We run small-batch assembly lines where people load parts into machines by hand. We want a six-axis collaborative robot arm with a two-finger gripper to take over this work, and expect to need 1,500 a year.

1. Reach 850 mm from the base axis, and carry 5 kg at the tool face, gripper included.
2. Turn every joint a full turn either way from zero, at up to 180°/s.
3. Return to a taught point within 0.2 mm.
4. Weigh no more than 22 kg with the gripper, so that two people can move it between benches.
5. Work beside people without a fence, to ISO 10218-1 and ISO/TS 15066.
6. Hold its load when power fails. The load may drop 50 mm at most. Anyone caught must be able to free a joint by hand, without power.
7. Run from our control cabinet: 48 V DC behind a slow 10 A fuse, and a two-wire RS-485 bus. The emergency stop cuts and drains the 48 V.
8. Bolt to our benches: four M8 on a 132 mm circle and two 8 mm pins on a 120 mm circle. The bench is closed underneath, so the cable must leave sideways.
9. Offer a tool face to ISO 9409-1-50-4-M6. Tools need 24 V at 0.8 A and data there.
10. Grip parts from 2 to 75 mm wide.
11. Carry our own 5 mm sensor cable along the outer arm.
12. Keep out dust and splashes to IP54.
13. Let a fitter replace one joint on the bench with hand tools, without dismantling its drive.

This is a middle-priced machine. Cost matters, but after safety and accuracy. Processes and suppliers are open.

# The design

**What the load asks of each axis**

1. I size the drives harder than the brief: the whole 5 kg sits between the gripper's pads, 141.5 mm beyond the tool face, with the gripper's 0.9 kg on top. The pads then lie √(94.65² + 223.8²) = 243 mm from the wrist 1 axis, 635 mm from the elbow and 1,060 mm from the shoulder.
   - Shoulder: the payload asks 5 × 9.81 × 1.06 = 52 N m. With the arm's own weight I estimate 113 N m.
   - Elbow: the payload alone asks 31 N m.
   - Wrist 1: I estimate 13.9 N m in all.

**Arm layout**

2. Axes 2, 3 and 4 are parallel, with 425 and 392.25 mm between them. Stretched out with the tool pointing down, axis 6 stands 425 + 392.25 + 94.65 = 912 mm out and 109 mm aside, which is 918 mm from the base axis.

3. There are two joint sizes, three of each.
   - Large joints throughout would add about 2.5 kg at each wrist joint. At some 0.85 m that is 62 N m more at the shoulder, and the total passes its 150 N m peak.
   - Small joints peak at 28 N m, less than the payload alone asks of the elbow.

4. Each joint is a T-shaped housing: output at one end, cap at the other, port at the side. Links sit beside one another, so the joints need no forks. The price is that the forearm folds back over the base joint.

**Torque through a hollow joint**

5. The reduction is a strain wave gear of 101:1 with its own crossed roller bearing. One arcminute of play at 850 mm is 0.25 mm, already over the repeatability target, which rules out ordinary planetary gears.

| | Axes 1–3 | Axes 4–6 |
|---|---|---|
| Motor, rated | 1.43 N m | 0.27 N m |
| × 101 × 0.8 | 115 N m | 22 N m |
| Joint rating | 115 N m | 14 N m (gear's limit) |
| Estimated need | 113 N m | 13.9 N m |

   At 180°/s the motors turn 3,030 rpm. Frameless motors, 90 and 50 mm across, leave room for a hollow axle through the middle.

6. Two ball bearings carry each motor shaft, and a wave washer takes out their play. A steel axle fixed to the output runs back through the shaft. It carries the output encoder's magnet ring, so position is read after the gear. A second encoder reads the motor shaft.

**Stopping without breaking the gear**

7. To hold the shoulder's 113 / 101 = 1.1 N m, a friction brake on the shaft needs about 1.1 / (2 × 0.3 × 0.035 m) = 52 N of clamping force, which a coil must pull off for as long as the arm runs. Instead, a spring lifts a small pin into the path of a six-armed steel star. An 11 mm solenoid holds the pin down against about 1 N.

8. Six arms let the motor run on 60°, or 0.59° at the joint. If axes 2, 3 and 4 all drop together, the pads fall (1,060 + 635 + 243) × 0.0104 = 20 mm, and the shoulder clutch's slip adds 13 mm. Three arms would double both, to 40 + 25 = 65 mm, and miss the target.

9. The star must slip, or the moving arm would overload the gear. A disc spring squeezes it between two keyed bronze washers. For the large joint, 2 × 0.12 × 600 N × 14.5 mm = 2.1 N m, or 212 N m at the output. The small one slips at 0.33 N m, or 33 N m. Both are about twice the holding load or more. A nut sets the torque for the friction actually found.

**Joining links that a fitter can part**

10. Driven flanges have keyholes. They pass over loosened screw heads, twist 12° or 15°, and are tightened from the side with an open spanner. The drive stays closed.
    - Ten M4 at 3 N m give about 3.75 kN each. Friction holds 10 × 3.75 kN × 0.15 × 50 mm = 281 N m, above the 212 N m slip. A quarter less preload would use that up, so the screws need a torque wrench and a slip test.
    - Eight M3 at 1.3 N m hold about 80 N m, against 33.
    - A PTFE slide ring and a stretched rubber ring close the gap over the screws.

11. The upper arm is a 6061 tube, 86 mm across with a 3 mm wall, bored to 2.5 mm at its ends. There even the brake's 212 N m gives only 212,000 / 13,300 mm³ = 16 MPa, or some 48 MPa beside a dowel's hole, against a yield of 276, so stiffness sets the size. The forearm tube is 74 mm across. The four bonded plugs are also locked, three by a dowel and the one at the wrist by a countersunk screw, which keeps the parallel axes parallel.

**Wires that twist a full turn**

12. Drives in the cabinet would send 18 motor wires and all the encoder leads through the base axle. One drive board in each joint cuts this to 48 V and a bus pair.

13. A full turn along 106 mm of axle liner is 3,400° a metre; along the wrist's 88 mm it is 4,100°. Thick wire won't bear that. Each pole is eight AWG26 wires as far as the elbow, at 10 / 8 = 1.25 A each, and four wires beyond: AWG26 in the forearm, AWG28 in the wrist. They are tied untwisted at joint zero. The customer's cable is tied outside the forearm.

**Making 1,500 a year**

- Housings (4,500 of each size) and elbow piece: A356, gravity die cast, then machined and powder coated. Seats for seal, gear, motor and bearing are bored in one chucking. The shapes need draft and straight slides; the elbow's bend needs a sand core.
- Caps: injection-moulded PP on die-cut foam gaskets. The rim slants 22° to pass over the port and open the far side to hands.
- Flanges, base plate and arm tubes: 6061, turned, milled where needed and anodised.
- Brake stars: maraging steel, laser cut, hardened and ground.
- Bought: gear units, motors, bearings, seals, encoder parts, solenoids, and the gripper with its coupling. The gripper's worm locks itself.

**Assembly**

1. Build each joint aside. From the output end fit stator, shaft set, bearing plate, gear, seals, slide ring, then flange with axle.
2. From the cap end fit brake pin, clutch, code wheel, cooling plate, solenoid, board and magnet ring.
3. Set the clutch before the cooling plate covers it.
4. Couple the joints from the base outward, with wrist 1 already on the forearm, threading each wire set as its coupling is offered up.
5. Fit caps, then gripper.

**Service:** take off the caps, unplug the wires, cut their ties and take the plug housings off the ends that must be drawn through. Then slide the rings back, take out the alignment screw, loosen the coupling screws and twist the joint off. The upper arm's flanges are plain, so their screws come right out.

**Check against the brief**

| Need | Verdict |
|---|---|
| Reach 850 mm | Met, 918 mm to axis 6 |
| 5 kg with gripper | Met for holding, by estimate: with the 5 kg at the tool face, 943 mm out, the shoulder needs 113 − 52 − 9 (gripper) + 46 = 98 of 115 N m, and wrist 1 some 8 of 14; leaves 4.1 kg for the part. Acceleration at full stretch to be tested |
| Full turn each way | Missed at shoulder, elbow and wrist 2. The shoulder's axis is only 89 mm above the bench, so the upper arm meets the bench soon after it passes level; the folded forearm meets the base joint before half a turn. With the tool turned back past wrist 1, an open finger can come within 94.65 − 68 = 27 mm of that joint's axis, where its cap is about 35 mm in radius. The joints allow the full turn; how many the wires bear is to be tested by cycling them. There are no hard stops, so the controller refuses such moves. A cure would take a tall pedestal and wider offsets: will shorter ranges do for the buyer? |
| 180°/s | To be tested under load: 115 N m × 3.14 rad/s / 0.8 = 450 W of the 480 W supply |
| 0.2 mm | To be tested |
| 22 kg | Met, 19.3 kg |
| Work beside people | Not met yet; force is judged from motor current, as there are no torque sensors. The shoulder alone swings the pads at 3.14 × 1.06 = 3.3 m/s, too fast for a blow within ISO/TS 15066, so the controller must cap speed near people; tests must find the value. ISO 10218-1 as a rule asks PL d, in two channels, of such limits: that circuit has still to be designed |
| Drop under 50 mm | Missed for a load being lowered at full speed. From rest it falls 20 mm by geometry, and the shoulder's clutch slip adds 1,060 × 0.0104 × 113 / (212 − 113) = 13 mm, which makes 33 mm; the pin's rise time, between close arms, and the other clutches' slip add to it, to be tested. At full speed the six arms pass the pin every 60 / (3,030 × 6) = 0.0033 s: even at its full 1 N the spring needs √(2 × 0.0026 m × 0.004 kg / 1 N) = 0.0046 s to lift pin and plunger, so the pin can't rise fully between them and may miss. Once it has caught, the payload's 5 × 1.06² = 5.6 kg m² alone turns the shoulder on by 5.6 × 3.14² / (2 × (212 − 113)) = 0.28 rad, a fall of some 300 mm. Slower lowering, or stored power to brake with, has to be worked out |
| Free by hand | Missed. The shoulder's clutch yields to about 212 / 0.85 = 250 N at the tool, plus gear friction and more or less by the arm's weight, to be tested. The solenoid's button frees a joint more easily, but lies under the screwed cap, out of reach of someone caught. Each cap needs a sealed push button above it, marked with a warning to hold the arm up first, as it can fall once the pin is down. Its stroke, its seal on the cap's rounded edge and a way past the solenoid's leads have to be worked out |
| Cabinet supply and bus | Met for voltage and bus. To be tested for current: shoulder and elbow lifting at full speed ask at least 450 + 31 × 3.14 / 0.8 = 572 W, or 572 / 48 = 11.9 A. That is a fifth over the fuse's rating, but the lift from level to upright lasts only 90 / 180 = 0.5 s, which a slow fuse bears. Still open are the current with several joints at speed and whether the cabinet can supply it; if it can't, the controller must slow the joints. In an emergency stop the brakes fall in under 35 V, so the drives must slow the arm first: can the cabinet's cut wait for that? |
| Bench pattern, side cable | Met: four 8.5 mm holes on 132 mm, two 8 mm pin holes on 120 mm, gland in the side |
| Tool face; 24 V at 0.8 A | Met: four M6 on 50 mm; rated 1 A, with RS-485 at the socket |
| Parts 2 to 75 mm | Met, 0.2 to 85 mm |
| Sensor cable | Met, two ties |
| IP54 | Missed at the gripper, which its maker rates IP40: it needs a sealed cover or a tighter model. The arm is to be tested |
| Joint replacement | Met, though some plug housings must come off their wires |
| Cost | Not costed; quotes for castings and bought units are due before release |

Trade-offs I accept: the drives have almost no reserve at my harder load case. A full-speed brake stop would put an estimated 1,100 MPa into a large star with three arms. Six raise its inertia from 9.8 to 17.6 kg mm², and their tighter roots add some 8%: 1,100 × √(17.6 / 9.8) × 1.08 = 1,590 MPa. 42CrMo4 yields at 1,450, and a broken star drops the arm, so I pay for maraging steel, which yields at about 1,900. That leaves a reserve of only a fifth, so star and pin must be tested in full-speed stops. The gripper coupling's screws clamp only 3.5 mm of metal, so they rely on thread-locker, which a vibration test has yet to prove.

The model that follows doesn't have the cap buttons yet, nor a cure for the fall of a load being lowered at full speed. I won't release it without both, the speed cap near people, its two-channel circuit and a tested full-speed stop.

design.py (build123d, millimetres) builds the pieces and their assembly, and ends with product, the parts list, where each made piece names the folder of its shop programs. Its other words: bodies: what moves as one, the first standing still; joins: how the copies of a body hold; joints: a tree, each at 0 in the pose drawn; stops: copies that meet at the end of a range; loops: pins that close a linkage; couples: gears, screws, belts and cables; followers: pushed along until they touch; springs: their two ends; order: each copy with the way it comes from, and how far; show: about six seconds of the product at work; stands: false if it is held, hung or bolted down; mounted: what a wall, door or bench holds; yearly: how many are made in a year; spec: the ratings, loads, sizes and flows of such a product; drives: what moves each axis; tools: tool points with their payload; harnesses: wires and cables with their ends, holds and runs, cut to length; tolerances: datums, sizes and fits that matter, by piece. Part 1 of 3:

FILE: design.py
from collections import namedtuple
from functools import cache
from math import acos, cos, degrees, dist, pi, radians, sin, sqrt, tan
from types import SimpleNamespace

from build123d import *


# ---------------------------------------------------------------- axes
SHOULDER_HEIGHT = 89.16
UPPER_ARM = 425
FOREARM = 392.25
WRIST_OFFSET = 109.15  # from axis 1 sideways to axis 5
TOOL_OFFSET = 82.3
AXES = ("base", "shoulder", "elbow", "wrist 1", "wrist 2", "wrist 3")
POSE = (-58, -79.5, -94.5, -71, 82.5, 13)
BASE_HEADING = 270  # the arm cable leaves at the back
TRAVEL, SPEED, RATIO = 360, 180, 101  # the controller's limits for a joint by itself; it also keeps the arm off the bench and off itself

# ---------------------------------------------------------------- the two joint sizes
# A joint's z runs along its axis toward the cap, its x through the side port; z = 0 is the port's centre line.
SHORT, LONG = 18, 28  # the pillars under a cap
JOINT_SIZES = dict(  # each size for the large joint, then for the small one
    name=("Large", "Small"), rated=(115, 14), peak=(150, 28),  # N m. Rated: the large motor through its gear at 80 %, and the small gear's highest mean torque
    barrel_d=(118, 75), neck_d=(116, 74), wall=(3.2, 2.7), blend=((7, 26), (6, 22)),  # housing; its blend's least and greatest radius
    port=(70.5, 45), face=(-65.35, -49.65), mouth=(-58.5, -43), rim=(36.5, 25),  # port face; output face, and the housing's two ends
    crown=(63, 55), crown_slope=(7, 0), cap_draft=(4.5, 4), cap_edge=(12, 7),  # cap
    pillar_circle=(98, 58), pillars=(((45, LONG), (135, SHORT), (225, SHORT), (315, LONG)), ((60, SHORT), (180, SHORT), (300, SHORT))),  # angle and length under each cap screw
    flange_t=(3, 2.5), thread=(4, 3), coupling_circle=(100, 62), coupling_pitch=(30, 36), coupling_screw=(12, 8),  # output flange and its screws
    twist=(12, 15), keyhole_d=(8.6, 6.8), key_at=(4.3, 3.2),  # keyholes and alignment screw
    spigot_d=(90, 54), spigot_bore=(85, 50.4), spigot_h=(6.5, 5.5),  # the flange's pilot
    mouth_d=(112, 71), seal=(-48, -35.4), seal_w=(5, 3), slide=((108.8, 111.5), (69.1, 70.7)), flat_bore=(109.2, 69.2),  # lip seal, slide ring and flat ring
    gear_d=(110, 70), gear=(-58, -42), gear_circle=(102, 64), gear_screws=(12, 8), gear_screw=(30, 20),  # strain wave gear unit
    spline_d=(85, 50), spline_w=(14, 9), spline_circle=(77, 44), spline_screws=(16, 8), spline_screw=(30, 25),  # its circular spline
    race_d=(89.5, 54.5), race_w=(15.5, 11), roller=(3.4, 2.2), hat_t=(3.5, 2.5), teeth_d=(63.4, 36.9),  # its crossed roller bearing and flexspline
    wave_d=(61.3, 35.6), wave_w=(10, 7), wave_circle=(34, 22), wave_thread=(3, 2), wave_screw=(12, 8),  # its wave generator
    nose_d=(24, 15), hub_d=(39, 27), hub_w=(11, 9), shaft_bore=(19, 13),  # motor shaft
    front=((30, 42, 7), (20, 32, 7)), rear=((25, 37, 7), (17, 26, 5)), front_at=(-27, -20.5),  # its bearings: bore, outside, width
    washer_t=(0.5, 0.3), washer_free=(2, 1.7),  # the rear one's wave washer and its free height: it preloads both with about 50 and 25 N
    plate_t=(3, 2), plate_hub=(50, 35), floor=(-7.5, -7.5), deck=(15, 13.5), motor_wall=(3, 3.2),  # bearing plate; foot, top and wall of the motor's barrel
    stator_d=(90, 50), stator_bore=(62, 30), stack=((-15.5, 1.5), (-9, 1)), end_turn=(4, 4), slots=(24, 12),  # motor: rated torque asks under 15 kPa of the large one's air gap
    poles=(20, 10), rotor_bore=(28, 19), rotor_over=(0.5, 2),  # its rotor, and how far that stands out of the stack
    brake_at=(48, 27), clutch_d=(33, 23),  # brake pin and clutch washers
    star_hub=(35, 23), star_arm=((9.5, 7.6, 1.8), (4.4, 3.4, 1.8)), star_root=(7, 4),  # the star's hub, an arm's width at root, middle and tip, and its blend into the hub
    dish_t=(0.9, 0.5), dish_free=(1.55, 0.95), dish_set=(1.22, 0.75),  # the clutch's disc spring and its heights: as set it presses with 600 and 138 N
    disc_d=(40, 32), code_at=(17, 13.6), magnet_d=(34, 30), pole_w=(1.5, 1.28),  # code wheel and the radius of its track; magnet ring
    axle_d=(17, 12), axle_bore=(14, 10), steady=((17, 23, 4), (12, 18, 4)),  # hollow axle, and the bearing at its encoder end
    cooler_d=(107, 66), cooler_flat=(51, 28.5), land=((36, 12, -31), (18, 5, -19)),  # cooling plate; length, width and y of its land
    post_circle=(100, 59), posts=((30, 120, 240, 330), (35, 120, 240, 325)),  # the ribs that it is screwed to
    board_d=(108, 66), board_flat=(48, 27), loop=(55, 48),  # drive board, and the height of the wires over it
    ties=(dict(axle=(135, (42, 37.5), -1), port=(45, (47, 40), 1)),  # the pillar that the wires are tied to, the heights of power and bus, and the way round to their plugs
          dict(axle=(180, (41, 36.5), 1), port=(60, (41, 36.5), 1))),
    lead=("AWG18", "AWG24"), amps=(8.7, 1.8), phases=("WVU", "UVW"), leads=((118, 42), (90, 42)),  # the motor's leads, their order at the board; their length and the brake's
    lead_at=(38, 20.5), window=((16, 10, 8, 34.5), (12, 8, 7.5, 17.5)),  # where they leave the end turn; width, height, z and inner end of their window
    plugs=(dict(J1=(-10.5, 35), J2=(-19.5, 43), J3=(10.5, 35), J4=(18, 43), J5=(0, -46.5), J6=(-11, 47.5), J7=(-10, 26)),  # power and bus by the axle, power and bus by the port,
           dict(J1=(-17.8, -21.9), J2=(-24, -12.5), J3=(-13, 20), J4=(-23.5, 14), J5=(0, -27.5), J6=(11.5, 16.5))),  # motor, brake, and the wrist's fused feed
    strands=(8, 4),  # each pole of a board's 48 V comes by so many fine wires, each on a 3 A contact of its own
)
LARGE, SMALL = (SimpleNamespace(**{size: pair[k] for size, pair in JOINT_SIZES.items()}) for k in (0, 1))
SIZES = (LARGE, LARGE, LARGE, SMALL, SMALL, SMALL)
LIP, WASHER_GAP = 1.5, 1  # the shoulder behind a bearing's outer ring, and the room for the rear one's wave washer
POLE_PAIRS, TRACK_GAP = 32, 3.6  # of a magnet ring's master track, and from there in to its nonius track
for j in (LARGE, SMALL):
    j.race = j.gear + j.spline_w + 1  # front of the output bearing's outer ring
    j.hat = j.race + j.race_w + j.hat_t  # back of the gear unit
    j.shelf = j.hat + j.plate_t
    j.wave = j.gear + 1
    j.roof = j.deck - LIP - j.rear[2]  # of the motor's room
    j.rear_at = j.roof - WASHER_GAP
    j.rotor = (j.stack[0] - j.rotor_over, j.stack[1] + j.rotor_over)
    j.journal_end = j.rotor[0] - 0.5
    j.star_r, j.star_bore, j.nut_thread = j.brake_at - 3, j.rear[0], j.rear[0] - 1
    j.seal_d, j.steady_hub = j.nose_d + 1, j.steady[1] + 3  # seat of the inner seal; hub round the axle's bearing
    j.hall_at = POLE_PAIRS * j.pole_w / pi - TRACK_GAP / 2  # the output encoder's chip lies midway between master and nonius track
    j.coupling_angles = [a for a in range(j.coupling_pitch, 360, j.coupling_pitch) if a != 180]

# Housings and caps
RIM_SLANT, STOCK, DRAFT = 22, 1, 1.5
RIB_W, ROOT_R = 8, 1.8
STATOR_PIN, STATOR_PIN_L, STATOR_PIN_AT, STATOR_PIN_IN = 2, 5, -2, 1  # a dowel stands so far into the stator's groove, and clocks the leads under their window
CAP_WALL, CAP_LIP, CAP_LIP_H, CAP_SEAT, NOTCH_W = 2, 0.9, 4.5, 1.8, 7.4
PANEL_AT, PANEL, PANEL_RIB = 17.5, (13, 33, -0.35), (3, 47, -0.5)  # two raised panels on a small cap's tall side, and the rib between them: width, top, and rise at the foot
GASKET_T, GASKET_W, CAP_GAP = 1.5, 3.2, 1  # self-adhesive closed-cell foam; the cap on its pillars squeezes it by a third
FIT, PILOT, BOND = 0.04, 0.1, 0.08  # play of a close seat, a wide pilot and a bonded plug, taken off the shaft
PRESS, SLIP = 0.012, 0.02  # a motor bearing, with C3 clearance, is tight on its ground journal (m5), and slides in its seat (G7)

# Heights above a housing's deck, alike in both sizes
STAR_AT, STAR_T, STAR_ARMS, CLUTCH_T, SHAFT_TOP, SLOT_FLOOR = 2.6, 2, 6, 1, 8.5, 1.2
NUT_AT, TAB_ANGLES = STAR_AT + STAR_T + CLUTCH_T, (0, 120, 240)
CEILING, COOLER_TOP, STEADY_AT, DISC_TOP, DISC_T, DISC_ROOF = 7, 9.5, 9, 10.8, 0.5, 11.5
BOARD_AT, BOARD_T, PAD_T, PAD_GAP, BOSS_D = 14.4, 1.6, 0.5, 0.4, 7
MAGNET_AT, MAGNET_T, AXLE_TOP = 17.4, 1.6, 23
HUB_WALL, HUB_SCREW_ANGLE, HUB_SCREW_AT, AXLE_FLAT = 3, 180, 20.7, (3, 0.3)  # a set screw clocks the magnet ring on a flat of this width and depth
BRAKE_ANGLE, BRAKE_STROKE, PIN_D, STEM_D, PIN_COLLAR, PIN_FOOT, PIN_TOP, PIN_ROOT = 90, STAR_AT, 4, 3, 10, 11, 10, 0.4
SPRING_D, SPRING_WIRE, SPRING_FITTED, SPRING_FREE, SPRING_COILS = 5, 0.35, 4.5, 8.4, 5  # 0.34 N with the pin lifted, 1 N held down; pin and plunger weigh 0.04 N
SOLENOID_D, SOLENOID_THREAD, SOLENOID_AT, SOLENOID_TOP = 11, 5, 12.4, 27

BASE_D, BASE_T, BASE_CONE, BASE_CIRCLE, BASE_HOLE, BASE_POCKET = 149, 9, (143, 19), 132, 8.5, 17
BASE_VENT, BASE_VENT_CIRCLE = 3, 135
BASE_H = SHOULDER_HEIGHT + LARGE.face
BASE_FLOOR, BASE_PIN, BASE_PIN_CIRCLE, EARTH_AT, LUG_T = 8, 8, 120, (-2, 22), 0.8
BASE_POST, BASE_POST_STUD, BASE_POST_AT = 10, 5, (-18, -13)  # the post that the arm cable's splices are tied to
GLAND_THREAD, GLAND_AT, GLAND_Z, GLAND_GAP = 16, 57, 11.5, 28  # the seat is cut into the neck, so that the gland's whole shoulder bears on it

# Arms
UPPER_TUBE_D, UPPER_TUBE_BORE, UPPER_TUBE_RAW, ARM_FLANGE_T, ARM_COLLAR, PLUG_L, PLUG_WALL = 86, 81, 80, 3.5, 2, 24, 3
TUBE_PIN, TUBE_PIN_L, TUBE_PIN_AT = 4, 6, 12  # a flush dowel clocks and locks each bonded plug, so that axes 2, 3 and 4 are parallel
FORE_TUBE_D, FORE_TUBE_BORE, FORE_TUBE_RAW, FORE_START, FORE_STOP, LOCK_AT = 74, 69, 68, 66, 5, 9
FORE_FLANGE_D, FORE_EDGE = SMALL.barrel_d - 0.4, 0.3  # both edges of the forearm flange's rim are broken
ELBOW_STEP = LARGE.port - LARGE.face + SMALL.port - SMALL.face - WRIST_OFFSET  # from the upper arm back to the forearm
ELBOW_FACE = ELBOW_STEP + LARGE.face
UPPER_TUBE_L = UPPER_ARM - 2 * (LARGE.port + ARM_FLANGE_T + ARM_COLLAR)
FORE_TUBE_L = FOREARM - FORE_START - SMALL.port + SMALL.face - SMALL.mouth
ELBOW_WALL, ELBOW_RING = 3.6, 13
# The elbow piece between its two ends: x, z inside the bend, x, z outside it, half width
ELBOW_ROWS = ((58, 52, -58, 42, 58), (58, 48, -55, 25, 57), (58.3, 44.5, -44, 4, 54), (59, 41.5, -25, -15, 50), (60.5, 39, 2, -28.5, 45), (63, 37.5, 34, -35.5, 40))

# Tool face to ISO 9409-1-50-4-M6
TOOL_D, TOOL_PILOT, TOOL_PILOT_H, TOOL_RECESS, TOOL_CIRCLE, TOOL_THREAD, TOOL_PIN = 75, 63, 6.5, 31.5, 50, 6, 6
TOOL_PILOT_BAND = 0.046  # h8
TOOL_H, TOOL_EDGE = TOOL_OFFSET + SMALL.face, 2.5
TOOL_DOWEL_L, DIAMOND_LAND, DIAMOND_W = 10, 1.8, 5  # the gripper's diamond pin: its length, the width of its two lands, and its width across the relief
SOCKET_THREAD, SOCKET_AT, SOCKET_Z, SOCKET_FLAT, SOCKET_H = 8, 35, -20.5, 14, 8
TOOL_FLOOR, TOOL_BOARD_D, TOOL_BOARD_CIRCLE, TOOL_BOARD_ANGLES, SPACER_T, TIE_POST = -13, 50, 41, (90, 180, 270), 0.5, 12
TOOL_RELIEF, TOOL_RELIEF_H = 33, 2.5  # room for the pins under the board
TOOL_PINS = {"AI2_RS485A": ("white", 0.05), "AI3_RS485B": ("brown", 0.05), "DI1": ("green", 0.02), "DI0": ("yellow", 0.02),  # the socket's pins 1 to 8: colour, amps
             "+24V_TOOL": ("grey", 1), "DO1": ("pink", 0.1), "DO0": ("blue", 0.1), "GND": ("red", 1)}
TOOL_PLUGS = dict(J1=(-7, 9), J2=(-9, -11), J3=(9, 0))  # power, bus, tool socket

# Gripper: y and z of one finger's pins, from the tool face
ADAPTER_T, ADAPTER_SKIRT, ADAPTER_SEAT, GRIPPER_CIRCLE, GRIPPER_ANGLES, GRIPPER_PILOT = 11, 3, 3.5, 62, (25, 155, 205, 335), 30
GRIPPER_SHOULDER, GRIPPER_PALM, GRIPPER_HEAD, GRIPPER_SEAT = 46, 82, 39, 40
KNUCKLE_PIN, KNUCKLE_END, TIP_PIN, LINK_PIN = (30.6, 66), (62, 62), (68.2, 109), (12.7, 72.4)
LINK_END = tuple(a + b - c for a, b, c in zip(LINK_PIN, TIP_PIN, KNUCKLE_PIN))
STROKE, PAD_W, PAD_Z, FINGER_TURN, WORM_RATIO = 85, 22, (123, 160), 46, 50
STOP_PIN, TIP_DOWELS, LAMP_AT, GUARD_D, GUARD_L = (63.6, 74), ((53, 135), (52.5, 147)), 20, 7.5, 12
STUB_L, STUB_SEAT, STUB_PRESS = 10.5, 6, 0.01  # an inner link's stub pin: its length, the depth of its blind seat, and its interference there
WORM_WRAP, WORM_ROOM = 25, 17.5  # the angle by which the worm wraps a sector to each side of its throat, and its room between the cheeks
SECTOR, WEB_ROOT = (149, 182), 11.5  # a sector's angles about the knuckle pin, and its web's width at the hub
LUG = (56.4, 64), (66, 64), (62, 77.5), (58.2, 77.5)  # the knuckle's lug, on which the finger's stop pin rests
LUG_ROOM, LUG_ROOM_D = (57, 72.5), 15  # its pocket in the finger's inner face

PITCH = {2: 0.4, 3: 0.5, 4: 0.7, 5: 0.8, 6: 1, 8: 1, 16: 1.5}  # M8 x 1 and M16 x 1.5 are fine threads
CLEARANCE = {2: 2.4, 3: 3.4, 4: 4.5, 5: 5.5, 6: 6.6}
HEAD = {2: (3.8, 1.5), 3: (5.5, 2.5), 4: (7, 3), 5: (8.5, 4), 6: (10, 5)}  # ISO 4762: head, key
HEXAGON = {3: (0.5, 2), 4: (0.8, 2.8)}  # ISO 10644: heights of washer and head
UP, DOWN = (Align.CENTER, Align.CENTER, Align.MIN), (Align.CENTER, Align.CENTER, Align.MAX)
FLIP = Rot(180, 0, 0)


# ---------------------------------------------------------------- sketches and hole patterns
def polar(r, angle, *z):
    return (r * cos(radians(angle)), r * sin(radians(angle)), *z)


def evenly(count):
    return [(k + 0.5) * 360 / count for k in range(count)]


def on_circle(d, angles, z=0, facing=Rot()):
    return [Pos(polar(d / 2, a, z)) * facing for a in angles]


def taper(length, angle=DRAFT):
    """What a diameter loses to draft over a length."""
    return 2 * length * tan(radians(angle))


def outline(*corners):
    """Half section of a round piece as (r, z), from corners (diameter, z) or (diameter, z, chamfer)."""
    spots, points = [(c[0] / 2, c[1]) for c in corners], []
    for k, (corner, p) in enumerate(zip(corners, spots)):
        sides = (spots[k - 1], spots[(k + 1) % len(spots)])
        points += [tuple(a + (b - a) * corner[2] / dist(p, q) for a, b in zip(p, q)) for q in sides] if len(corner) > 2 else [p]
    return points


def ring(bore, d, z0, z1, edge=0):
    return outline(*[(*c, edge) if edge else c for c in ((bore, z0), (d, z0), (d, z1), (bore, z1))])


def half_section(points):
    with BuildSketch(Plane.XZ) as sketch:
        with BuildLine():
            Polyline(*points, close=True)
        make_face()
    return sketch.sketch


def closed_spline(points):
    return Wire([Edge.make_spline(points, periodic=True, parameters=list(range(len(points) + 1)))])


# Each place stands on the hole's mouth, with its z out of the metal.
Holes = namedtuple("Holes", "name places d depth thread thread_depth finish", defaults=(0, 0, "drill"))


def tapped(name, places, thread, depth, through=False):
    return Holes(name, places, thread - PITCH[thread], depth + (0 if through else 2.5 * PITCH[thread]), thread, depth, "through" if through else "drill")


def drill(*patterns):
    """Cuts hole patterns into the piece that is being built."""
    for holes in patterns:
        with Locations(*holes.places):
            if holes.finish == "countersink":
                Cone(holes.d / 2 - holes.depth, holes.d / 2, holes.depth, align=DOWN, mode=Mode.SUBTRACT)
            elif holes.depth > holes.thread_depth:
                Cylinder(holes.d / 2, holes.depth, align=DOWN, mode=Mode.SUBTRACT)
            if holes.thread:
                Cylinder(holes.thread / 2, holes.thread_depth, align=DOWN, mode=Mode.SUBTRACT)


# ---------------------------------------------------------------- the coupling between two links
# A port is a face with a pilot bore and a ring of threads; its z points out of the face, its x to the alignment screw.
BASE_PORT = Pos(0, 0, BASE_H)
ELBOW_PORT = Pos(0, 0, ELBOW_FACE) * Rot(0, 0, 180)
TOOL_PORT = Pos(0, 0, -TOOL_H) * Rot(0, 180, 0)


def housing_port(j):
    return Plane((j.port, 0, 0), x_dir=(0, 0, 1), z_dir=(1, 0, 0)).location


def coupling_places(j, z=0):
    return [Rot(0, 0, a) * Pos(j.coupling_circle / 2, 0, z) for a in j.coupling_angles]


KEY_SEAT = 1.2


def key_place(j, sunk=0.0):
    return Pos(j.neck_d / 2 - sunk, 0, -j.key_at) * Rot(0, 90, 0)


def port_bore(j):
    return outline((0, 0), (j.spigot_d + 1, 0), (j.spigot_d, -0.5), (j.spigot_d, -j.spigot_h - 0.5), (0, -j.spigot_h - 0.5))


def port_holes(j, port):
    holes = [tapped("coupling screws", [port * p for p in coupling_places(j)], j.thread, j.coupling_screw - j.flange_t + 0.7),
             tapped("alignment screw", [port * key_place(j, -0.5)], 3, (j.neck_d - j.spigot_d) / 2 + 0.7, through=True)]
    return holes + [Holes("alignment screw seat", [port * key_place(j, -4)], 6.2, 4 + KEY_SEAT, finish="flat")] * (j is LARGE)


def keyholes(j):
    with BuildSketch() as sketch:
        for a in j.coupling_angles:
            SlotArc(Edge.make_circle(j.coupling_circle / 2, start_angle=a, end_angle=a + j.twist), CLEARANCE[j.thread])
        with Locations(*on_circle(j.coupling_circle, [a + j.twist for a in j.coupling_angles])):
            Circle(j.keyhole_d / 2)
    return sketch.sketch


KEY_W = 3.2  # the notch in a spigot that the alignment screw enters


def cut_key_notch(j):
    with Locations((j.spigot_d / 2, 0, -j.key_at + KEY_W / 2)):
        Box(j.spigot_d - j.spigot_bore + 2, KEY_W, j.spigot_h, align=DOWN, mode=Mode.SUBTRACT)


def spigot(j):
    """The corners of a flange's pilot, under its mating face at z = 0."""
    return (j.spigot_bore, -j.spigot_h, 0.3), (j.spigot_d - PILOT, -j.spigot_h, 0.5), (j.spigot_d - PILOT, 0)


# ---------------------------------------------------------------- housings
def slanted(z, angle):
    return Plane((0, 0, z), x_dir=(cos(radians(angle)), 0, sin(radians(angle))), z_dir=(-sin(radians(angle)), 0, cos(radians(angle))))


def rim_plane(j, above=0.0):
    return slanted(j.rim + above / cos(radians(RIM_SLANT)), RIM_SLANT)


def rim_oval(d):
    """The half axes of a round wall where the slanted rim cuts it."""
    return d / 2 / cos(radians(RIM_SLANT)), d / 2


def neck(j):
    """The side port, running into the barrel with a blend that is tight above and below and wide at the flanks."""
    rows = [[] for _ in range(9)]
    for k in range(72):
        a = k * pi / 36 + 0.3 * sin(k * pi / 18)
        ball = j.blend[0] + (j.blend[1] - j.blend[0]) * sin(a) ** 2
        off_neck = Vector(0, sin(a), cos(a))
        centre = off_neck * (j.neck_d / 2 + ball)
        centre += Vector(sqrt((j.barrel_d / 2 - 0.12 + ball) ** 2 - centre.Y ** 2), 0, 0)
        off_barrel = Vector(centre.X, centre.Y, 0).normalized()
        arc = [centre - (off_neck * (6 - f) + off_barrel * f).normalized() * ball for f in range(7)]
        for row, p in zip(rows, [off_neck * (j.neck_d / 2) + Vector(j.port + STOCK, 0, 0), *arc, Vector(0, arc[-1].Y, arc[-1].Z) * 0.9]):
            row.append(p)
    wires = [closed_spline(row) for row in rows]
    sides = [face for run in (wires[:2], wires[1:8], wires[7:]) for face in Shell.make_loft(run).faces()]
    return Solid(Shell([Face(wires[0]), Face(wires[-1]), *sides])).fix()


@cache
def housing_skin(j_name):
    j = LARGE if j_name == LARGE.name else SMALL
    with BuildPart() as skin:
        Cylinder(j.barrel_d / 2, 1.5 * j.barrel_d, rotation=(0, 0, 180))
        add(neck(j))
        split(bisect_by=rim_plane(j, STOCK), keep=Keep.BOTTOM)
        split(bisect_by=Plane.XY.offset(j.mouth - STOCK))
    return skin.part


def room_d(j, z):
    """The cast room under the cap narrows with its draft."""
    return j.barrel_d - 2 * j.wall - taper(j.neck_d / 2 + 5 - z)


def gear_core(j):
    """The die's slide from the output end"""
    z0, z1, z2, z3 = j.mouth - STOCK, j.shelf - STOCK, j.roof - STOCK, j.deck + STOCK
    gear, motor, shaft = (d - 2 * STOCK for d in (j.gear_d, j.stator_d - 2, j.rear[1] - 3))
    with BuildPart() as core:
        revolve(half_section(outline((0, z0), (gear, z0), (gear - taper(z1 - z0), z1, 1), (motor, z1, 1), (motor - taper(z2 - z1), z2, 1),
                                     (shaft, z2, 1), (shaft - taper(z3 - z2), z3), (0, z3))), Axis.Z)
    return core.part


def cap_core(j):
    """The slide from the cap end: the room round the motor's barrel, crossed by five ribs"""
    deck, top, barrel = j.deck + STOCK, j.crown + 15, j.stator_d + 2 * j.motor_wall
    with BuildPart() as core:
        revolve(half_section(outline((0, deck), (barrel, deck), (barrel + taper(deck - j.floor), j.floor), (room_d(j, j.floor), j.floor), (room_d(j, top), top), (0, top))), Axis.Z)
        fillet(core.edges().filter_by(GeomType.CIRCLE).group_by(Axis.Z)[0], ROOT_R)
        with BuildSketch(Plane.XY.offset(deck)):
            with Locations(*[Rot(0, 0, a) * Pos(j.post_circle / 2 + 2, 0) for a in (*j.posts, BRAKE_ANGLE)]):
                Rectangle(2 * RIB_W, RIB_W)
        extrude(amount=j.floor - deck - 1, taper=-DRAFT, mode=Mode.SUBTRACT)
    return core.part


def port_core(j):
    """The slide through the port, which meets the room under the cap"""
    r, reach, dam = j.spigot_d / 2 - STOCK, j.port + STOCK, j.floor + 3
    with BuildPart() as core:
        Cone(r - taper(reach) / 2, r, reach, rotation=(0, 90, 0), align=UP)
        revolve(half_section(outline((0, j.mouth), (j.barrel_d + 0.6, j.mouth), (j.barrel_d + 0.6, dam - 0.3), (room_d(j, dam), dam), (room_d(j, j.crown), j.crown), (0, j.crown))),
                Axis.Z, mode=Mode.SUBTRACT)
    return core.part


def housing_bore(j):
    """Seal seat, gear seat, shelf, stator seat and rear bearing seat, bored in one chucking"""
    return outline((0, j.mouth), (j.mouth_d + 0.8, j.mouth), (j.mouth_d, j.mouth + 0.8), (j.mouth_d, j.seal), (j.gear_d, j.seal, 0.2), (j.gear_d, j.shelf),
                   (j.stator_d, j.shelf, 0.5), (j.stator_d, j.stack[1]), (j.stator_d - 2, j.stack[1]), (j.stator_d - 2, j.roof),
                   (j.rear[1] + SLIP, j.roof, 0.4), (j.rear[1] + SLIP, j.deck - LIP), (j.rear[1] - 3, j.deck - LIP), (j.rear[1] - 3, j.deck + STOCK), (0, j.deck + STOCK))


def stator_pin_place(j):
    return Pos(j.stator_d / 2 - STATOR_PIN_IN + STATOR_PIN_L, 0, STATOR_PIN_AT) * Rot(0, 90, 0)


def housing_holes(j):
    pin = on_circle(2 * j.brake_at, [BRAKE_ANGLE], j.deck)
    return [tapped("gear screws", on_circle(j.gear_circle, evenly(j.gear_screws), j.shelf, FLIP), j.thread, j.race + j.gear_screw - j.shelf + 1.2),
            tapped("cooling plate screws", on_circle(j.post_circle, j.posts, j.deck), 3, 7.5),
            Holes("brake spring seat", pin, SPRING_D + 0.5, SPRING_FITTED, finish="flat"),
            Holes("brake pin guide", pin, PIN_D, PIN_FOOT + 0.5, finish="ream"),
            Holes("stator pin", [stator_pin_place(j)], STATOR_PIN, STATOR_PIN_L + 1, finish="ream"),
            *port_holes(j, housing_port(j))]


def housing(j):
    with BuildPart() as part:
        add(housing_skin(j.name))
        for core in (gear_core, cap_core, port_core):
            add(core(j), mode=Mode.SUBTRACT)
        split(bisect_by=rim_plane(j), keep=Keep.BOTTOM)
        split(bisect_by=Plane.XY.offset(j.mouth))
        split(bisect_by=Plane.YZ.offset(j.port), keep=Keep.BOTTOM)
        revolve(half_section(housing_bore(j)), Axis.Z, mode=Mode.SUBTRACT)
        revolve(housing_port(j) * half_section(port_bore(j)), Axis.X, mode=Mode.SUBTRACT)
        with Locations((0, 0, j.deck)):
            Cylinder((j.cooler_d + PILOT) / 2, 2 * STOCK, align=UP, mode=Mode.SUBTRACT)
        wide, high, z, end = j.window  # the motor's leads go ahead of the stator, clear of its glued seat, and turn out to the port in here
        with BuildSketch(Plane.YZ.offset(end)):
            with Locations((0, z)):
                SlotOverall(wide, high)
        extrude(amount=j.port - end, mode=Mode.SUBTRACT)
        drill(*housing_holes(j))
    return part.part


# ---------------------------------------------------------------- caps
def pillar_places(j, z, length=None):
    return [Rot(0, 0, a) * Pos(j.pillar_circle / 2, 0, z) for a, high in j.pillars if length in (None, high)]


def cap_seats(j):
    return [Rot(0, 0, a) * Pos(j.pillar_circle / 2, 0, j.deck + BOARD_AT + BOARD_T + length + CAP_SEAT) for a, length in j.pillars]


def cap_form(j, inset=0.0):
    """The cap's outside, or with an inset its inside, running on below the rim."""
    foot = j.rim - j.barrel_d / 2 * tan(radians(RIM_SLANT)) - 3
    r, high = j.barrel_d / 2 + 0.3 - inset, j.crown + 10 - foot
    with BuildPart() as form:
        with Locations((0, 0, foot)):
            Cone(r, r - taper(high, j.cap_draft) / 2, high, align=UP)
        split(bisect_by=slanted(j.crown - inset, j.crown_slope), keep=Keep.BOTTOM)
        fillet(form.faces().sort_by(Axis.Z)[-1].edges(), j.cap_edge - inset)
        if not inset:
            with BuildPart():
                with Locations((0, 0, foot)):
                    Cone(r + CAP_LIP, r + CAP_LIP - taper(high, 0.8) / 2, high, align=UP)
                split(bisect_by=rim_plane(j, CAP_LIP_H), keep=Keep.BOTTOM)
        for y, (wide, top, proud) in ((-PANEL_AT, PANEL), (PANEL_AT, PANEL), (0, PANEL_RIB)) if not inset and j is SMALL else ():
            with BuildPart():
                with Locations((0, 0, foot)):
                    Cone(r + proud, r + proud - taper(top - foot, 2) / 2, top - foot, align=UP)
                with BuildSketch(Plane.XY.offset(foot)):
                    with Locations((-r, y)):
                        Rectangle(r, wide)
                extrude(amount=top - foot + 1, taper=1, mode=Mode.INTERSECT)
        for seat in cap_seats(j):
            thick = CAP_SEAT * bool(inset)
            with BuildSketch(Plane(seat).offset(-thick)):
                with Locations((8, 0)):
                    SlotCenterToCenter(16, NOTCH_W + 2 * thick)
            extrude(amount=16, taper=-2, mode=Mode.SUBTRACT)
    return form.part


def cap_pins(j):
    with BuildPart() as pins:
        with Locations(*cap_seats(j)):
            Cylinder(CLEARANCE[3] / 2, CAP_SEAT, align=DOWN)
    return pins.part


def cap(j):
    with BuildPart() as part:
        add(cap_form(j))
        split(bisect_by=rim_plane(j, CAP_GAP))
        add(cap_form(j, CAP_WALL), mode=Mode.SUBTRACT)
        add(cap_pins(j), mode=Mode.SUBTRACT)
    return part.part


def gasket_ovals(j):
    d = j.barrel_d + CAP_LIP
    return rim_oval(d), rim_oval(d - 2 * GASKET_W)


def gasket(j):
    with BuildPart() as part:
        with BuildSketch():
            Ellipse(*gasket_ovals(j)[0])
            Ellipse(*gasket_ovals(j)[1], mode=Mode.SUBTRACT)
        extrude(amount=GASKET_T)
    return part.part


# ---------------------------------------------------------------- made pieces of a joint
def turned(points, *patterns):
    with BuildPart() as part:
        revolve(half_section(points), Axis.Z)
        drill(*patterns)
    return part.part


AXLE_STOP, SKIRT_H, FLANGE_EDGE, AXLE_EDGE = 1.5, 2.5, 0.8, 0.4


def output_flange_outline(j):
    back, d = j.gear - j.face, j.barrel_d - 0.4
    return outline((j.axle_bore, 0, FLANGE_EDGE), (j.spigot_bore, 0), *spigot(j), (d, 0, 0.3), (d, j.flange_t, 0.3), (j.spigot_d, j.flange_t), (j.spigot_d, back + SKIRT_H, 0.4),
                   (j.spline_d, back + SKIRT_H, 0.4), (j.spline_d, back), (j.axle_d, back, 0.5), (j.axle_d, AXLE_STOP), (j.axle_bore, AXLE_STOP))


def output_flange_holes(j):
    return [Holes("spline screws", on_circle(j.spline_circle, evenly(j.spline_screws), 0, FLIP), CLEARANCE[j.thread], j.gear - j.face, finish="through")]


def output_flange(j):
    with BuildPart() as part:
        revolve(half_section(output_flange_outline(j)), Axis.Z)
        extrude(keyholes(j), j.flange_t, mode=Mode.SUBTRACT)
        cut_key_notch(j)
        drill(*output_flange_holes(j))
    return part.part


def axle_outline(j, over=0.0):
    """Carries the wires and the output encoder's ring back through the motor. It is ground for the inner seal, and its bond cures with its far end in its bearing"""
    z0, z1, d = j.face + AXLE_STOP, j.deck + AXLE_TOP, j.axle_d - SLIP + over
    return outline((j.axle_bore, z0), (d, z0, 0.3 + over / 2), (d, z1, 0.3 + over / 2), (j.axle_bore, z1, AXLE_EDGE))


def axle_flat(j, z=0.0):
    """Where the magnet ring's set screw bears; z is the height of the deck."""
    return Rot(0, 0, HUB_SCREW_ANGLE) * Pos(j.axle_d / 2 - AXLE_FLAT[1], 0, z + HUB_SCREW_AT) * Rot(0, 90, 0)


def axle(j):
    with BuildPart() as part:
        revolve(half_section(axle_outline(j)), Axis.Z)
        with Locations(axle_flat(j, j.deck)):
            Box(AXLE_FLAT[0], j.axle_d, 1, align=UP, mode=Mode.SUBTRACT)
    return part.part


LINER_T = 0.5


def axle_liner(j):
    """A PTFE tube that keeps the wires off the axle and the flange. Its ends are flared warm after fitting, into round mouths that also hold it"""
    flare, z0, z1 = (j.axle_d - j.axle_bore) / 2 + LINER_T, j.face + FLANGE_EDGE, j.deck + AXLE_TOP - AXLE_EDGE
    with BuildPart() as part:
        with BuildSketch(Plane.XZ):
            with Locations((j.axle_d / 2, (z0 + z1) / 2)):
                SlotCenterToCenter(z1 - z0, 2 * flare, rotation=90)
                SlotCenterToCenter(z1 - z0, 2 * (flare - LINER_T), rotation=90, mode=Mode.SUBTRACT)
                Rectangle(flare, 2 * (z1 - z0), align=(Align.MIN, Align.CENTER), mode=Mode.SUBTRACT)
        revolve(axis=Axis.Z)
    return part.part


NOSE_L, INNER_SEAL_W, NUT_PITCH, RELIEF_W, SLOT_W = 3.5, 3, 0.75, 1.2, 3


def shaft_outline(j, over=PRESS):
    """From the wave generator's pilot past front bearing, rotor, rear bearing and brake star to the thread of the clutch nut"""
    hub, relief, top, collar = j.wave + j.wave_w, j.deck + NUT_AT - RELIEF_W, j.deck + SHAFT_TOP, j.front[0] + 3
    nose, front, rotor, rear, seat = j.nose_d - FIT, j.front[0] + over, j.rotor_bore - FIT, j.rear[0] + over, j.star_bore - PILOT
    return outline((j.shaft_bore, hub - NOSE_L), (nose, hub - NOSE_L, 0.3), (nose, hub), (j.hub_d, hub, 0.3), (j.hub_d, hub + j.hub_w, 0.3), (collar, hub + j.hub_w), (collar, j.front_at),
                   (front, j.front_at), (front, j.journal_end, 0.2), (rotor, j.journal_end), (rotor, j.rear_at, 0.3), (rear, j.rear_at), (rear, j.deck - LIP), (seat, j.deck - LIP + 0.5),
                   (seat, relief, 0.2), (j.nut_thread, relief), (j.nut_thread, top, 0.4), (j.shaft_bore, top))


def shaft_groove(j):
    """The thread's relief: root diameter, and both flanks."""
    return j.nut_thread - 1.1, j.deck + NUT_AT - RELIEF_W, j.deck + NUT_AT


def wave_seat(j):
    return j.wave + j.wave_thread + 0.2


def shaft_holes(j):
    hub = j.wave + j.wave_w
    return [tapped("wave generator screws", on_circle(j.wave_circle, evenly(4), hub, FLIP), j.wave_thread, wave_seat(j) + j.wave_screw - hub + 1)]


def motor_shaft(j):
    root, z0, z1 = shaft_groove(j)
    with BuildPart() as part:
        revolve(half_section(shaft_outline(j)), Axis.Z)
        revolve(half_section(ring(root, j.star_bore, z0, z1)), Axis.Z, mode=Mode.SUBTRACT)
        with Locations(*[Rot(0, 0, a) * Pos(j.clutch_d / 4, 0, j.deck + SLOT_FLOOR) for a in TAB_ANGLES]):  # for the tabs of the clutch washers
            Box(j.clutch_d / 2, SLOT_W, SHAFT_TOP, align=UP, mode=Mode.SUBTRACT)
        drill(*shaft_holes(j))
    return part.part


def rotor_spacer_outline(j):
    """Shuts the front bearing's inner ring in between the shaft's collar and the rotor"""
    return ring(j.front[0] + PILOT, j.front[0] + 3, j.front_at + j.front[2], j.rotor[0])


def bearing_plate_outline(j):
    """Carries the front motor bearing. The wave generator centres it, and the gear unit's screws then clamp it"""
    z0, z1, seat = j.front_at - LIP, j.front_at + j.front[2], j.front[1] + SLIP
    return outline((seat - 2, z0), (j.plate_hub, z0, 0.5), (j.plate_hub, j.hat), (j.gear_d - PILOT, j.hat, 0.3), (j.gear_d - PILOT, j.shelf, 0.5), (j.plate_hub + 2, j.shelf),
                   (j.plate_hub + 2, z1, 0.3), (seat, z1, 0.4), (seat, j.front_at), (seat - 2, j.front_at))


def gear_holes(j, z, depth):
    return Holes("gear screws", on_circle(j.gear_circle, evenly(j.gear_screws), z, FLIP), CLEARANCE[j.thread], depth, finish="through")


def bearing_plate(j):
    return turned(bearing_plate_outline(j), gear_holes(j, j.hat, j.plate_t))


# The brake's slip clutch: a disc spring squeezes the star between two bronze washers that are keyed to the motor shaft. The nut is set until the star slips at 2.1 N m, or at 0.33 N m in a small joint.
# It is drawn for a friction of 0.12. The springs' force rises all the way, to 807 and 194 N at three quarters of their travel, which serves down to 0.09
def clutch_spacer_outline(j):
    """Stands on the rear bearing's inner ring, and carries the disc spring."""
    return ring(j.star_bore + PILOT, j.star_bore + 2.6, j.rear_at + j.rear[2] - j.deck, STAR_AT - CLUTCH_T - j.dish_set)


def clutch_washer(j):
    """Its three tabs, in the shaft's three slots, key it and centre it."""
    with BuildPart() as part:
        with BuildSketch():
            Circle(j.clutch_d / 2)
            Circle(j.star_bore / 2 + PILOT, mode=Mode.SUBTRACT)
            with PolarLocations(j.star_bore / 2, len(TAB_ANGLES)):
                RectangleRounded(j.star_bore - j.shaft_bore - 0.2, SLOT_W - 0.2, 0.3)
        extrude(amount=CLUTCH_T)
    return part.part


def clutch_nut_outline(j, bore=None):
    """Its rim rises round the axle's bearing, and carries the code wheel on a pilot. Thread-locker keeps it as set; the keyed washer keeps the brake's torque from it."""
    bore, seat, room, pilot = bore or j.nut_thread, DISC_TOP - DISC_T, j.steady_hub + 1, j.steady_hub + 3 - FIT
    return outline((bore, NUT_AT), (j.disc_d, NUT_AT, 0.3), (j.disc_d, seat), (pilot, seat), (pilot, DISC_TOP, 0.15), (room, DISC_TOP), (room, SHAFT_TOP), (bore, SHAFT_TOP))


def clutch_nut_holes(j):
    return [Holes("hook spanner", [Rot(0, 0, a) * Pos(j.disc_d / 2, 0, (NUT_AT + DISC_TOP - DISC_T) / 2) * Rot(0, 90, 0) for a in (0, 180)], 2.5, 2.5)]


def brake_star(j):
    """Its arms strike the lifted pin. They are tapered and widely blended for an even stress: a stop at full speed puts about 1590 MPa into a large one, which yields at 1900"""
    (root, middle, tip), foot = (w / 2 for w in j.star_arm), j.star_hub / 2 - 1
    with BuildPart() as part:
        with BuildSketch(mode=Mode.PRIVATE) as arm:
            with BuildLine():
                for side in (1, -1):
                    ThreePointArc((foot, side * root), ((foot + j.star_r) / 2, side * middle), (j.star_r, side * tip))
                Line((foot, root), (foot, -root))
                Line((j.star_r, tip), (j.star_r, -tip))
            make_face()
            fillet(arm.vertices().group_by(Axis.X)[-1], 0.5)
        with BuildSketch(Rot(0, 0, BRAKE_ANGLE + 180 / STAR_ARMS)) as sketch:
            Circle(j.star_hub / 2)
            with PolarLocations(0, STAR_ARMS):
                add(arm.sketch)
            fillet([v for v in sketch.vertices() if abs(dist((v.X, v.Y), (0, 0)) - j.star_hub / 2) < 0.01], j.star_root)
            Circle(j.star_bore / 2, mode=Mode.SUBTRACT)
        extrude(amount=STAR_T)
    return part.part


def brake_pin_outline(over=0.0):
    """Drawn held down, with its collar under the star. Its foot is guided in the housing and its stem in the solenoid's nose"""
    foot, stem, stop = PIN_D - PILOT + over, STEM_D - PILOT + over, CEILING - BRAKE_STROKE
    return outline((0, -PIN_FOOT), (foot, -PIN_FOOT, 0.4), (foot, 0), (PIN_COLLAR, 0, 0.2), (PIN_COLLAR, STAR_T, 0.2), (STEM_D + 1.4, STAR_T, 0.5), (STEM_D + 1.4, stop), (stem, stop),
                   (stem, PIN_TOP, 0.4), (0, PIN_TOP))


def make_brake_pin():
    with BuildPart() as part:
        revolve(half_section(brake_pin_outline()), Axis.Z)
        fillet(part.edges().filter_by(GeomType.CIRCLE).filter_by_position(Axis.Z, -0.1, 0.1).sort_by(SortBy.RADIUS)[0], PIN_ROOT)
    return part.part


def make_brake_spring():
    """The room that its coils take up with the pin held down"""
    return turned(ring(SPRING_D - 2 * SPRING_WIRE, SPRING_D, 0, SPRING_FITTED))


def cooler_outline(j):
    seat, lip = j.steady[1] + SLIP, STEADY_AT + j.steady[2]
    return outline((seat - 2, lip), (seat, lip), (seat, STEADY_AT, 0.3), (j.disc_d + 2, STEADY_AT), (j.disc_d + 2, CEILING), (2 * j.star_r + 2, CEILING), (2 * j.star_r + 2, 0, 0.3),
                   (j.cooler_d, 0, 0.4), (j.cooler_d, BOARD_AT), (seat - 2, BOARD_AT))


def cooler_bosses(j):
    with BuildSketch() as sketch:
        for angle, at, d in [(a, j.pillar_circle / 2, BOSS_D) for a, _ in j.pillars] + [(BRAKE_ANGLE, j.brake_at, SOLENOID_D - 2)]:
            SlotCenterPoint(polar(at + 4, angle), polar(at, angle), d)
    return sketch.sketch


def cooler_land(j):
    with BuildSketch() as sketch:
        with Locations((0, j.land[2])):
            RectangleRounded(*j.land[:2], 1)
    return sketch.sketch


def cooler_dome(j):
    """The raised middle over the code wheel, which runs out into the land."""
    with BuildSketch() as sketch:
        Circle(j.disc_d / 2 + 2.5)
        Rectangle(j.land[0], j.land[1] / 2 - j.land[2], align=(Align.CENTER, Align.MAX))
        fillet(sketch.vertices().group_by(Axis.Y)[1], 6)
    return sketch.sketch


def cooler_window(j):
    """The motor encoder's sensor looks through it."""
    with BuildSketch() as sketch:
        with Locations((-j.code_at, 0)):
            RectangleRounded(6, 11, 1.6)
    return sketch.sketch


def cooler_holes(j):
    return [Holes("plate screws", on_circle(j.post_circle, j.posts, 0, FLIP), CLEARANCE[3], COOLER_TOP, finish="through"),
            tapped("pillars", pillar_places(j, BOARD_AT), 3, 7.5),
            Holes("room for the pin's collar", on_circle(2 * j.brake_at, [BRAKE_ANGLE], 0, FLIP), 14, CEILING, finish="flat"),
            Holes("solenoid's seat", on_circle(2 * j.brake_at, [BRAKE_ANGLE], BOARD_AT), 16, BOARD_AT - SOLENOID_AT, finish="flat"),
            tapped("solenoid", on_circle(2 * j.brake_at, [BRAKE_ANGLE], SOLENOID_AT), SOLENOID_THREAD, SOLENOID_AT - CEILING, through=True)]


def cooling_plate(j):
    """Roofs the brake, carries board, solenoid and the axle's bearing, and leads the power stage's heat to the housing, whose ribs centre it"""
    with BuildPart() as part:
        revolve(half_section(cooler_outline(j)), Axis.Z)
        with BuildSketch(Plane.XY.offset(COOLER_TOP)):
            Circle(j.cooler_d)
            add(cooler_bosses(j), mode=Mode.SUBTRACT)
            add(cooler_dome(j), mode=Mode.SUBTRACT)
        extrude(amount=BOARD_AT, mode=Mode.SUBTRACT)
        extrude(Pos(0, 0, BOARD_AT - PAD_GAP) * cooler_dome(j), PAD_GAP, mode=Mode.SUBTRACT)
        revolve(half_section(ring(j.steady_hub, j.disc_d + 2, STEADY_AT, DISC_ROOF)), Axis.Z, mode=Mode.SUBTRACT)
        extrude(cooler_window(j), BOARD_AT, mode=Mode.SUBTRACT)
        split(bisect_by=Plane.YZ.offset(j.cooler_flat), keep=Keep.BOTTOM)
        drill(*cooler_holes(j))
    return part.part

def drive_board(j):
    with BuildPart() as part:
        with BuildSketch():
            Circle(j.board_d / 2)
            Circle(j.axle_d / 2 + 1.3, mode=Mode.SUBTRACT)
            with Locations((j.board_flat + 10, 0)):
                Rectangle(20, j.board_d, mode=Mode.SUBTRACT)
            SlotCenterPoint(polar(j.brake_at + 4, BRAKE_ANGLE), polar(j.brake_at, BRAKE_ANGLE), SOLENOID_D + 2, mode=Mode.SUBTRACT)
            with Locations(*pillar_places(j, 0)):
                Circle(1.6, mode=Mode.SUBTRACT)
        extrude(amount=BOARD_T)
    return part.part


def slide_ring_outline(j):
    """Covers the coupling screws, and slides back into the housing to let a spanner at them."""
    return ring(*j.slide, j.face + j.flange_t + 0.1, j.mouth + 0.6)


def flat_ring_outline(j):
    """Its edge wipes the housing's end, and keeps dust from the lip seal."""
    d, foot = j.barrel_d - 1.2, j.face + j.flange_t + 0.1
    return outline((j.flat_bore, foot), (d, foot), (d, j.mouth), (d - 1.2, j.mouth), (j.flat_bore, j.mouth - 0.7))


# ---------------------------------------------------------------- base, arms, tool flange
def base_outline():
    return outline((0, 0), (BASE_D, 0, 0.5), (BASE_D, BASE_T, 1), (BASE_CONE[0], BASE_T), (LARGE.neck_d, BASE_CONE[1]), (LARGE.neck_d, BASE_H, 0.3),
                   (LARGE.spigot_d, BASE_H, 0.5), (LARGE.spigot_d, BASE_FLOOR), (0, BASE_FLOOR))


GLAND_PLACE = Pos(-GLAND_AT, 0, GLAND_Z) * Rot(0, -90, 0)
EARTH_PLACE, BASE_POST_PLACE = Pos(*EARTH_AT, BASE_FLOOR), Pos(*BASE_POST_AT, BASE_FLOOR)


def base_pockets():
    """Each takes an ISO 7089 M8 washer, and flares toward the rim."""
    with BuildSketch() as sketch:
        with PolarLocations(BASE_CIRCLE / 2 + BASE_POCKET / sqrt(2), 4, 45):
            RectangleRounded(2 * BASE_POCKET, 2 * BASE_POCKET, BASE_POCKET / 2, rotation=45)
    return sketch.sketch


def gland_gap():
    with BuildSketch() as sketch:
        with Locations((-GLAND_AT - GLAND_GAP / 2, 0)):
            RectangleRounded(GLAND_GAP, GLAND_GAP + 4, 4.5)
    return sketch.sketch


def base_holes():
    wall = GLAND_AT - LARGE.spigot_d / 2
    return [Holes("bench bolts", on_circle(BASE_CIRCLE, evenly(4), BASE_T), BASE_HOLE, BASE_T, finish="through"),
            Holes("locating pins", on_circle(BASE_PIN_CIRCLE, (90, 270), 0, FLIP), BASE_PIN, 9, finish="ream"),
            Holes("small holes in the rim", on_circle(BASE_VENT_CIRCLE, (90, 270), 0, FLIP), BASE_VENT, BASE_CONE[1] - 5, finish="through"),
            Holes("gland", [GLAND_PLACE], GLAND_THREAD - PITCH[GLAND_THREAD], wall + 1, GLAND_THREAD, 10.5),
            tapped("earth screw and post", [EARTH_PLACE, BASE_POST_PLACE], 3, BASE_POST_STUD + 0.3),
            *port_holes(LARGE, BASE_PORT)]


def make_base_plate():
    with BuildPart() as part:
        revolve(half_section(base_outline()), Axis.Z)
        extrude(Pos(0, 0, BASE_T) * base_pockets(), BASE_H, mode=Mode.SUBTRACT)
        extrude(gland_gap(), BASE_H, mode=Mode.SUBTRACT)
        drill(*base_holes())
    return part.part


def tube_pin_place(d, z):
    return Pos(-d / 2, 0, z) * Rot(0, -90, 0)


def tube_pin_holes(*places):
    return Holes("tube pins", places, TUBE_PIN, TUBE_PIN_L, finish="ream")


UPPER_PINS = [tube_pin_place(UPPER_TUBE_D, z) for z in (TUBE_PIN_AT, UPPER_TUBE_L - TUBE_PIN_AT)]
FORE_PIN = tube_pin_place(FORE_TUBE_D, FORE_TUBE_L - TUBE_PIN_AT)


def arm_flange_outline():
    j, foot, plug = LARGE, ARM_FLANGE_T + ARM_COLLAR, UPPER_TUBE_BORE - BOND
    bore = UPPER_TUBE_BORE - 2 * PLUG_WALL
    return outline((bore, 0, 0.5), (j.spigot_bore, 0), *spigot(j), (j.neck_d, 0, 0.3), (j.neck_d, ARM_FLANGE_T, 0.6), (UPPER_TUBE_D + 4, ARM_FLANGE_T), (UPPER_TUBE_D + 4, foot, 1),
                   (plug, foot), (plug, foot + PLUG_L, 1), (bore, foot + PLUG_L, 0.5))


def arm_flange_holes():
    return [Holes("flange screws", [p * FLIP for p in coupling_places(LARGE)], CLEARANCE[LARGE.thread], ARM_FLANGE_T, finish="through"),
            tube_pin_holes(tube_pin_place(UPPER_TUBE_BORE, ARM_FLANGE_T + ARM_COLLAR + TUBE_PIN_AT))]


def make_upper_arm_flange():
    with BuildPart() as part:
        revolve(half_section(arm_flange_outline()), Axis.Z)
        cut_key_notch(LARGE)
        drill(*arm_flange_holes())
    return part.part


def upper_tube_outline():
    """Both ends are bored for a bonded plug."""
    near, far = PLUG_L + 1, UPPER_TUBE_L - PLUG_L - 1
    return outline((UPPER_TUBE_BORE, 0, 0.4), (UPPER_TUBE_D, 0, 0.4), (UPPER_TUBE_D, UPPER_TUBE_L, 0.4), (UPPER_TUBE_BORE, UPPER_TUBE_L, 0.4),
                   (UPPER_TUBE_BORE, far), (UPPER_TUBE_RAW, far), (UPPER_TUBE_RAW, near), (UPPER_TUBE_BORE, near))


def make_upper_arm_tube():
    return turned(upper_tube_outline(), tube_pin_holes(*UPPER_PINS))


def elbow_loft(inset):
    big, small = LARGE.neck_d / 2, FORE_TUBE_D / 2
    wires = []
    for xi, zi, xo, zo, half in ((big, ELBOW_FACE + STOCK, -big, ELBOW_FACE + STOCK, big), *ELBOW_ROWS, (FORE_START, small, FORE_START, -small, small)):
        middle, across = Vector(xi + xo, 0, zi + zo) / 2, Vector(xi - xo, 0, zi - zo) / 2
        across -= across.normalized() * inset
        wires.append(closed_spline([middle + across * cos(k * pi / 16) + Vector(0, (half - inset) * sin(k * pi / 16), 0) for k in range(32)]))
    return Solid.make_loft(wires)


def elbow_skin():
    with BuildPart() as skin:
        add(elbow_loft(0))
        with BuildSketch(Plane.YZ.offset(FORE_START)):
            Circle(FORE_TUBE_BORE / 2 + STOCK)
        extrude(amount=PLUG_L + STOCK)
    return skin.part


def elbow_core(prints=15):
    """The sand core, with a print through each end"""
    under, before = ELBOW_FACE - ELBOW_RING, FORE_START - 14
    with BuildPart() as core:
        add(elbow_loft(ELBOW_WALL))
        split(bisect_by=Plane.XY.offset(under), keep=Keep.BOTTOM)
        split(bisect_by=Plane.YZ.offset(before), keep=Keep.BOTTOM)
        with BuildSketch(Plane.XY.offset(under - 8)):
            Circle(LARGE.spigot_d / 2 - STOCK)
        extrude(amount=8 + ELBOW_RING + STOCK + prints)
        with BuildSketch(Plane.YZ.offset(before - 2)):
            Circle(FORE_TUBE_BORE / 2 - ELBOW_WALL)
        extrude(amount=FORE_START - before + 2 + PLUG_L + STOCK + prints)
    return core.part


def elbow_plug():
    """What is cut away round the plug for the forearm tube, from its shoulder."""
    d = FORE_TUBE_BORE - BOND
    return outline((d, 0), (d + 10, 0), (d + 10, PLUG_L + 2), (0, PLUG_L + 2), (0, PLUG_L), (d, PLUG_L, 0.8))


ELBOW_END = Pos(FORE_START, 0, 0) * Rot(0, 90, 0)
ELBOW_PIN = tube_pin_holes(ELBOW_END * tube_pin_place(FORE_TUBE_BORE, TUBE_PIN_AT))


def make_elbow_piece():
    with BuildPart() as part:
        add(elbow_skin())
        add(elbow_core(), mode=Mode.SUBTRACT)
        split(bisect_by=Plane.XY.offset(ELBOW_FACE), keep=Keep.BOTTOM)
        revolve(ELBOW_PORT * half_section(port_bore(LARGE)), Axis.Z, mode=Mode.SUBTRACT)
        revolve(ELBOW_END * half_section(elbow_plug()), Axis.X, mode=Mode.SUBTRACT)
        drill(*port_holes(LARGE, ELBOW_PORT), ELBOW_PIN)
    return part.part


def fore_tube_outline():
    """From the wrist end, which is bored for the slide ring; both ends are bored for a bonded plug."""
    near, far = FORE_STOP + PLUG_L, FORE_TUBE_L - PLUG_L - 1
    return outline((SMALL.mouth_d, 0, 0.3), (FORE_TUBE_D, 0, 0.3), (FORE_TUBE_D, FORE_TUBE_L, 0.3), (FORE_TUBE_BORE, FORE_TUBE_L, 0.5),
                   (FORE_TUBE_BORE, far), (FORE_TUBE_RAW, far), (FORE_TUBE_RAW, near), (FORE_TUBE_BORE, near), (FORE_TUBE_BORE, FORE_STOP, 0.3), (SMALL.mouth_d, FORE_STOP))


LOCK_PLACE = tube_pin_place(FORE_TUBE_D, LOCK_AT)
TUBE_END = SMALL.mouth - SMALL.face  # from the forearm flange's mating face


def fore_tube_holes():
    return [Holes("lock screw", [LOCK_PLACE], CLEARANCE[3], 3, finish="through"), Holes("lock screw head", [LOCK_PLACE], 6.8, 1.8, finish="countersink"), tube_pin_holes(FORE_PIN)]


def make_forearm_tube():
    return turned(fore_tube_outline(), *fore_tube_holes())


def fore_flange_outline():
    """Its bore is a funnel, which leads the wires through"""
    j, stop, plug = SMALL, TUBE_END + FORE_STOP, FORE_TUBE_BORE - BOND
    bore, hollow = j.spigot_d - 8, FORE_TUBE_BORE - 2 * PLUG_WALL
    return outline((bore, 0, 0.5), (j.spigot_bore, 0), *spigot(j), (FORE_FLANGE_D, 0, FORE_EDGE), (FORE_FLANGE_D, j.flange_t, FORE_EDGE), (j.spigot_d, j.flange_t), (j.spigot_d, stop),
                   (plug, stop), (plug, stop + PLUG_L, 0.3), (hollow, stop + PLUG_L, 0.5), (hollow, stop + 12), (bore, stop + 3.5))


def fore_flange_holes():
    return [tapped("lock screw", [Pos(0, 0, TUBE_END) * LOCK_PLACE * Pos(0, 0, (FORE_TUBE_BORE - FORE_TUBE_D) / 2)], 3, 6.5)]


def make_forearm_flange():
    with BuildPart() as part:
        revolve(half_section(fore_flange_outline()), Axis.Z)
        extrude(keyholes(SMALL), SMALL.flange_t, mode=Mode.SUBTRACT)
        cut_key_notch(SMALL)
        drill(*fore_flange_holes())
    return part.part


def tool_flange_outline():
    pilot, relief = TOOL_PILOT - FIT, TOOL_FLOOR + TOOL_RELIEF_H
    return outline((0, relief), (TOOL_RELIEF, relief), (TOOL_RELIEF, TOOL_FLOOR), (SMALL.spigot_d, TOOL_FLOOR), (SMALL.spigot_d, -TOOL_H, 0.5), (TOOL_D, -TOOL_H, 0.3),
                   (TOOL_D, -TOOL_PILOT_H, TOOL_EDGE), (pilot, -TOOL_PILOT_H), (pilot, 0, 0.8), (TOOL_RECESS, 0, 0.5), (TOOL_RECESS, -TOOL_PILOT_H), (0, -TOOL_PILOT_H))


SOCKET_PLACE = Pos(SOCKET_AT, 0, SOCKET_Z) * Rot(0, 90, 0)


def tool_flange_holes():
    return [tapped("tool screws", on_circle(TOOL_CIRCLE, evenly(4)), TOOL_THREAD, 8),
            Holes("tool pin", on_circle(TOOL_CIRCLE, [0]), TOOL_PIN, 6.5, finish="ream"),
            tapped("board screws", on_circle(TOOL_BOARD_CIRCLE, TOOL_BOARD_ANGLES, TOOL_FLOOR, FLIP), 3, 7),
            tapped("socket", [SOCKET_PLACE], SOCKET_THREAD, SOCKET_AT - SMALL.spigot_d / 2 + 0.5, through=True),
            *port_holes(SMALL, TOOL_PORT)]


def make_tool_flange():
    with BuildPart() as part:
        revolve(half_section(tool_flange_outline()), Axis.Z)
        with Locations(SOCKET_PLACE):
            Box(SOCKET_FLAT, TOOL_D, 5, align=UP, mode=Mode.SUBTRACT)
        drill(*tool_flange_holes())
    return part.part


def make_tool_board():
    with BuildPart() as part:
        with BuildSketch():
            Circle(TOOL_BOARD_D / 2)
            with Locations(*on_circle(TOOL_BOARD_CIRCLE, TOOL_BOARD_ANGLES)):
                Circle(1.6, mode=Mode.SUBTRACT)
        extrude(amount=BOARD_T)
    return part.part


# ---------------------------------------------------------------- bought pieces of a joint
def circular_spline(j):
    holes = Holes("", on_circle(j.spline_circle, evenly(j.spline_screws), j.gear, FLIP), CLEARANCE[j.thread], j.spline_w)
    return turned(ring(j.teeth_d + 0.1, j.spline_d - FIT, j.gear, j.gear + j.spline_w, 0.5), holes)
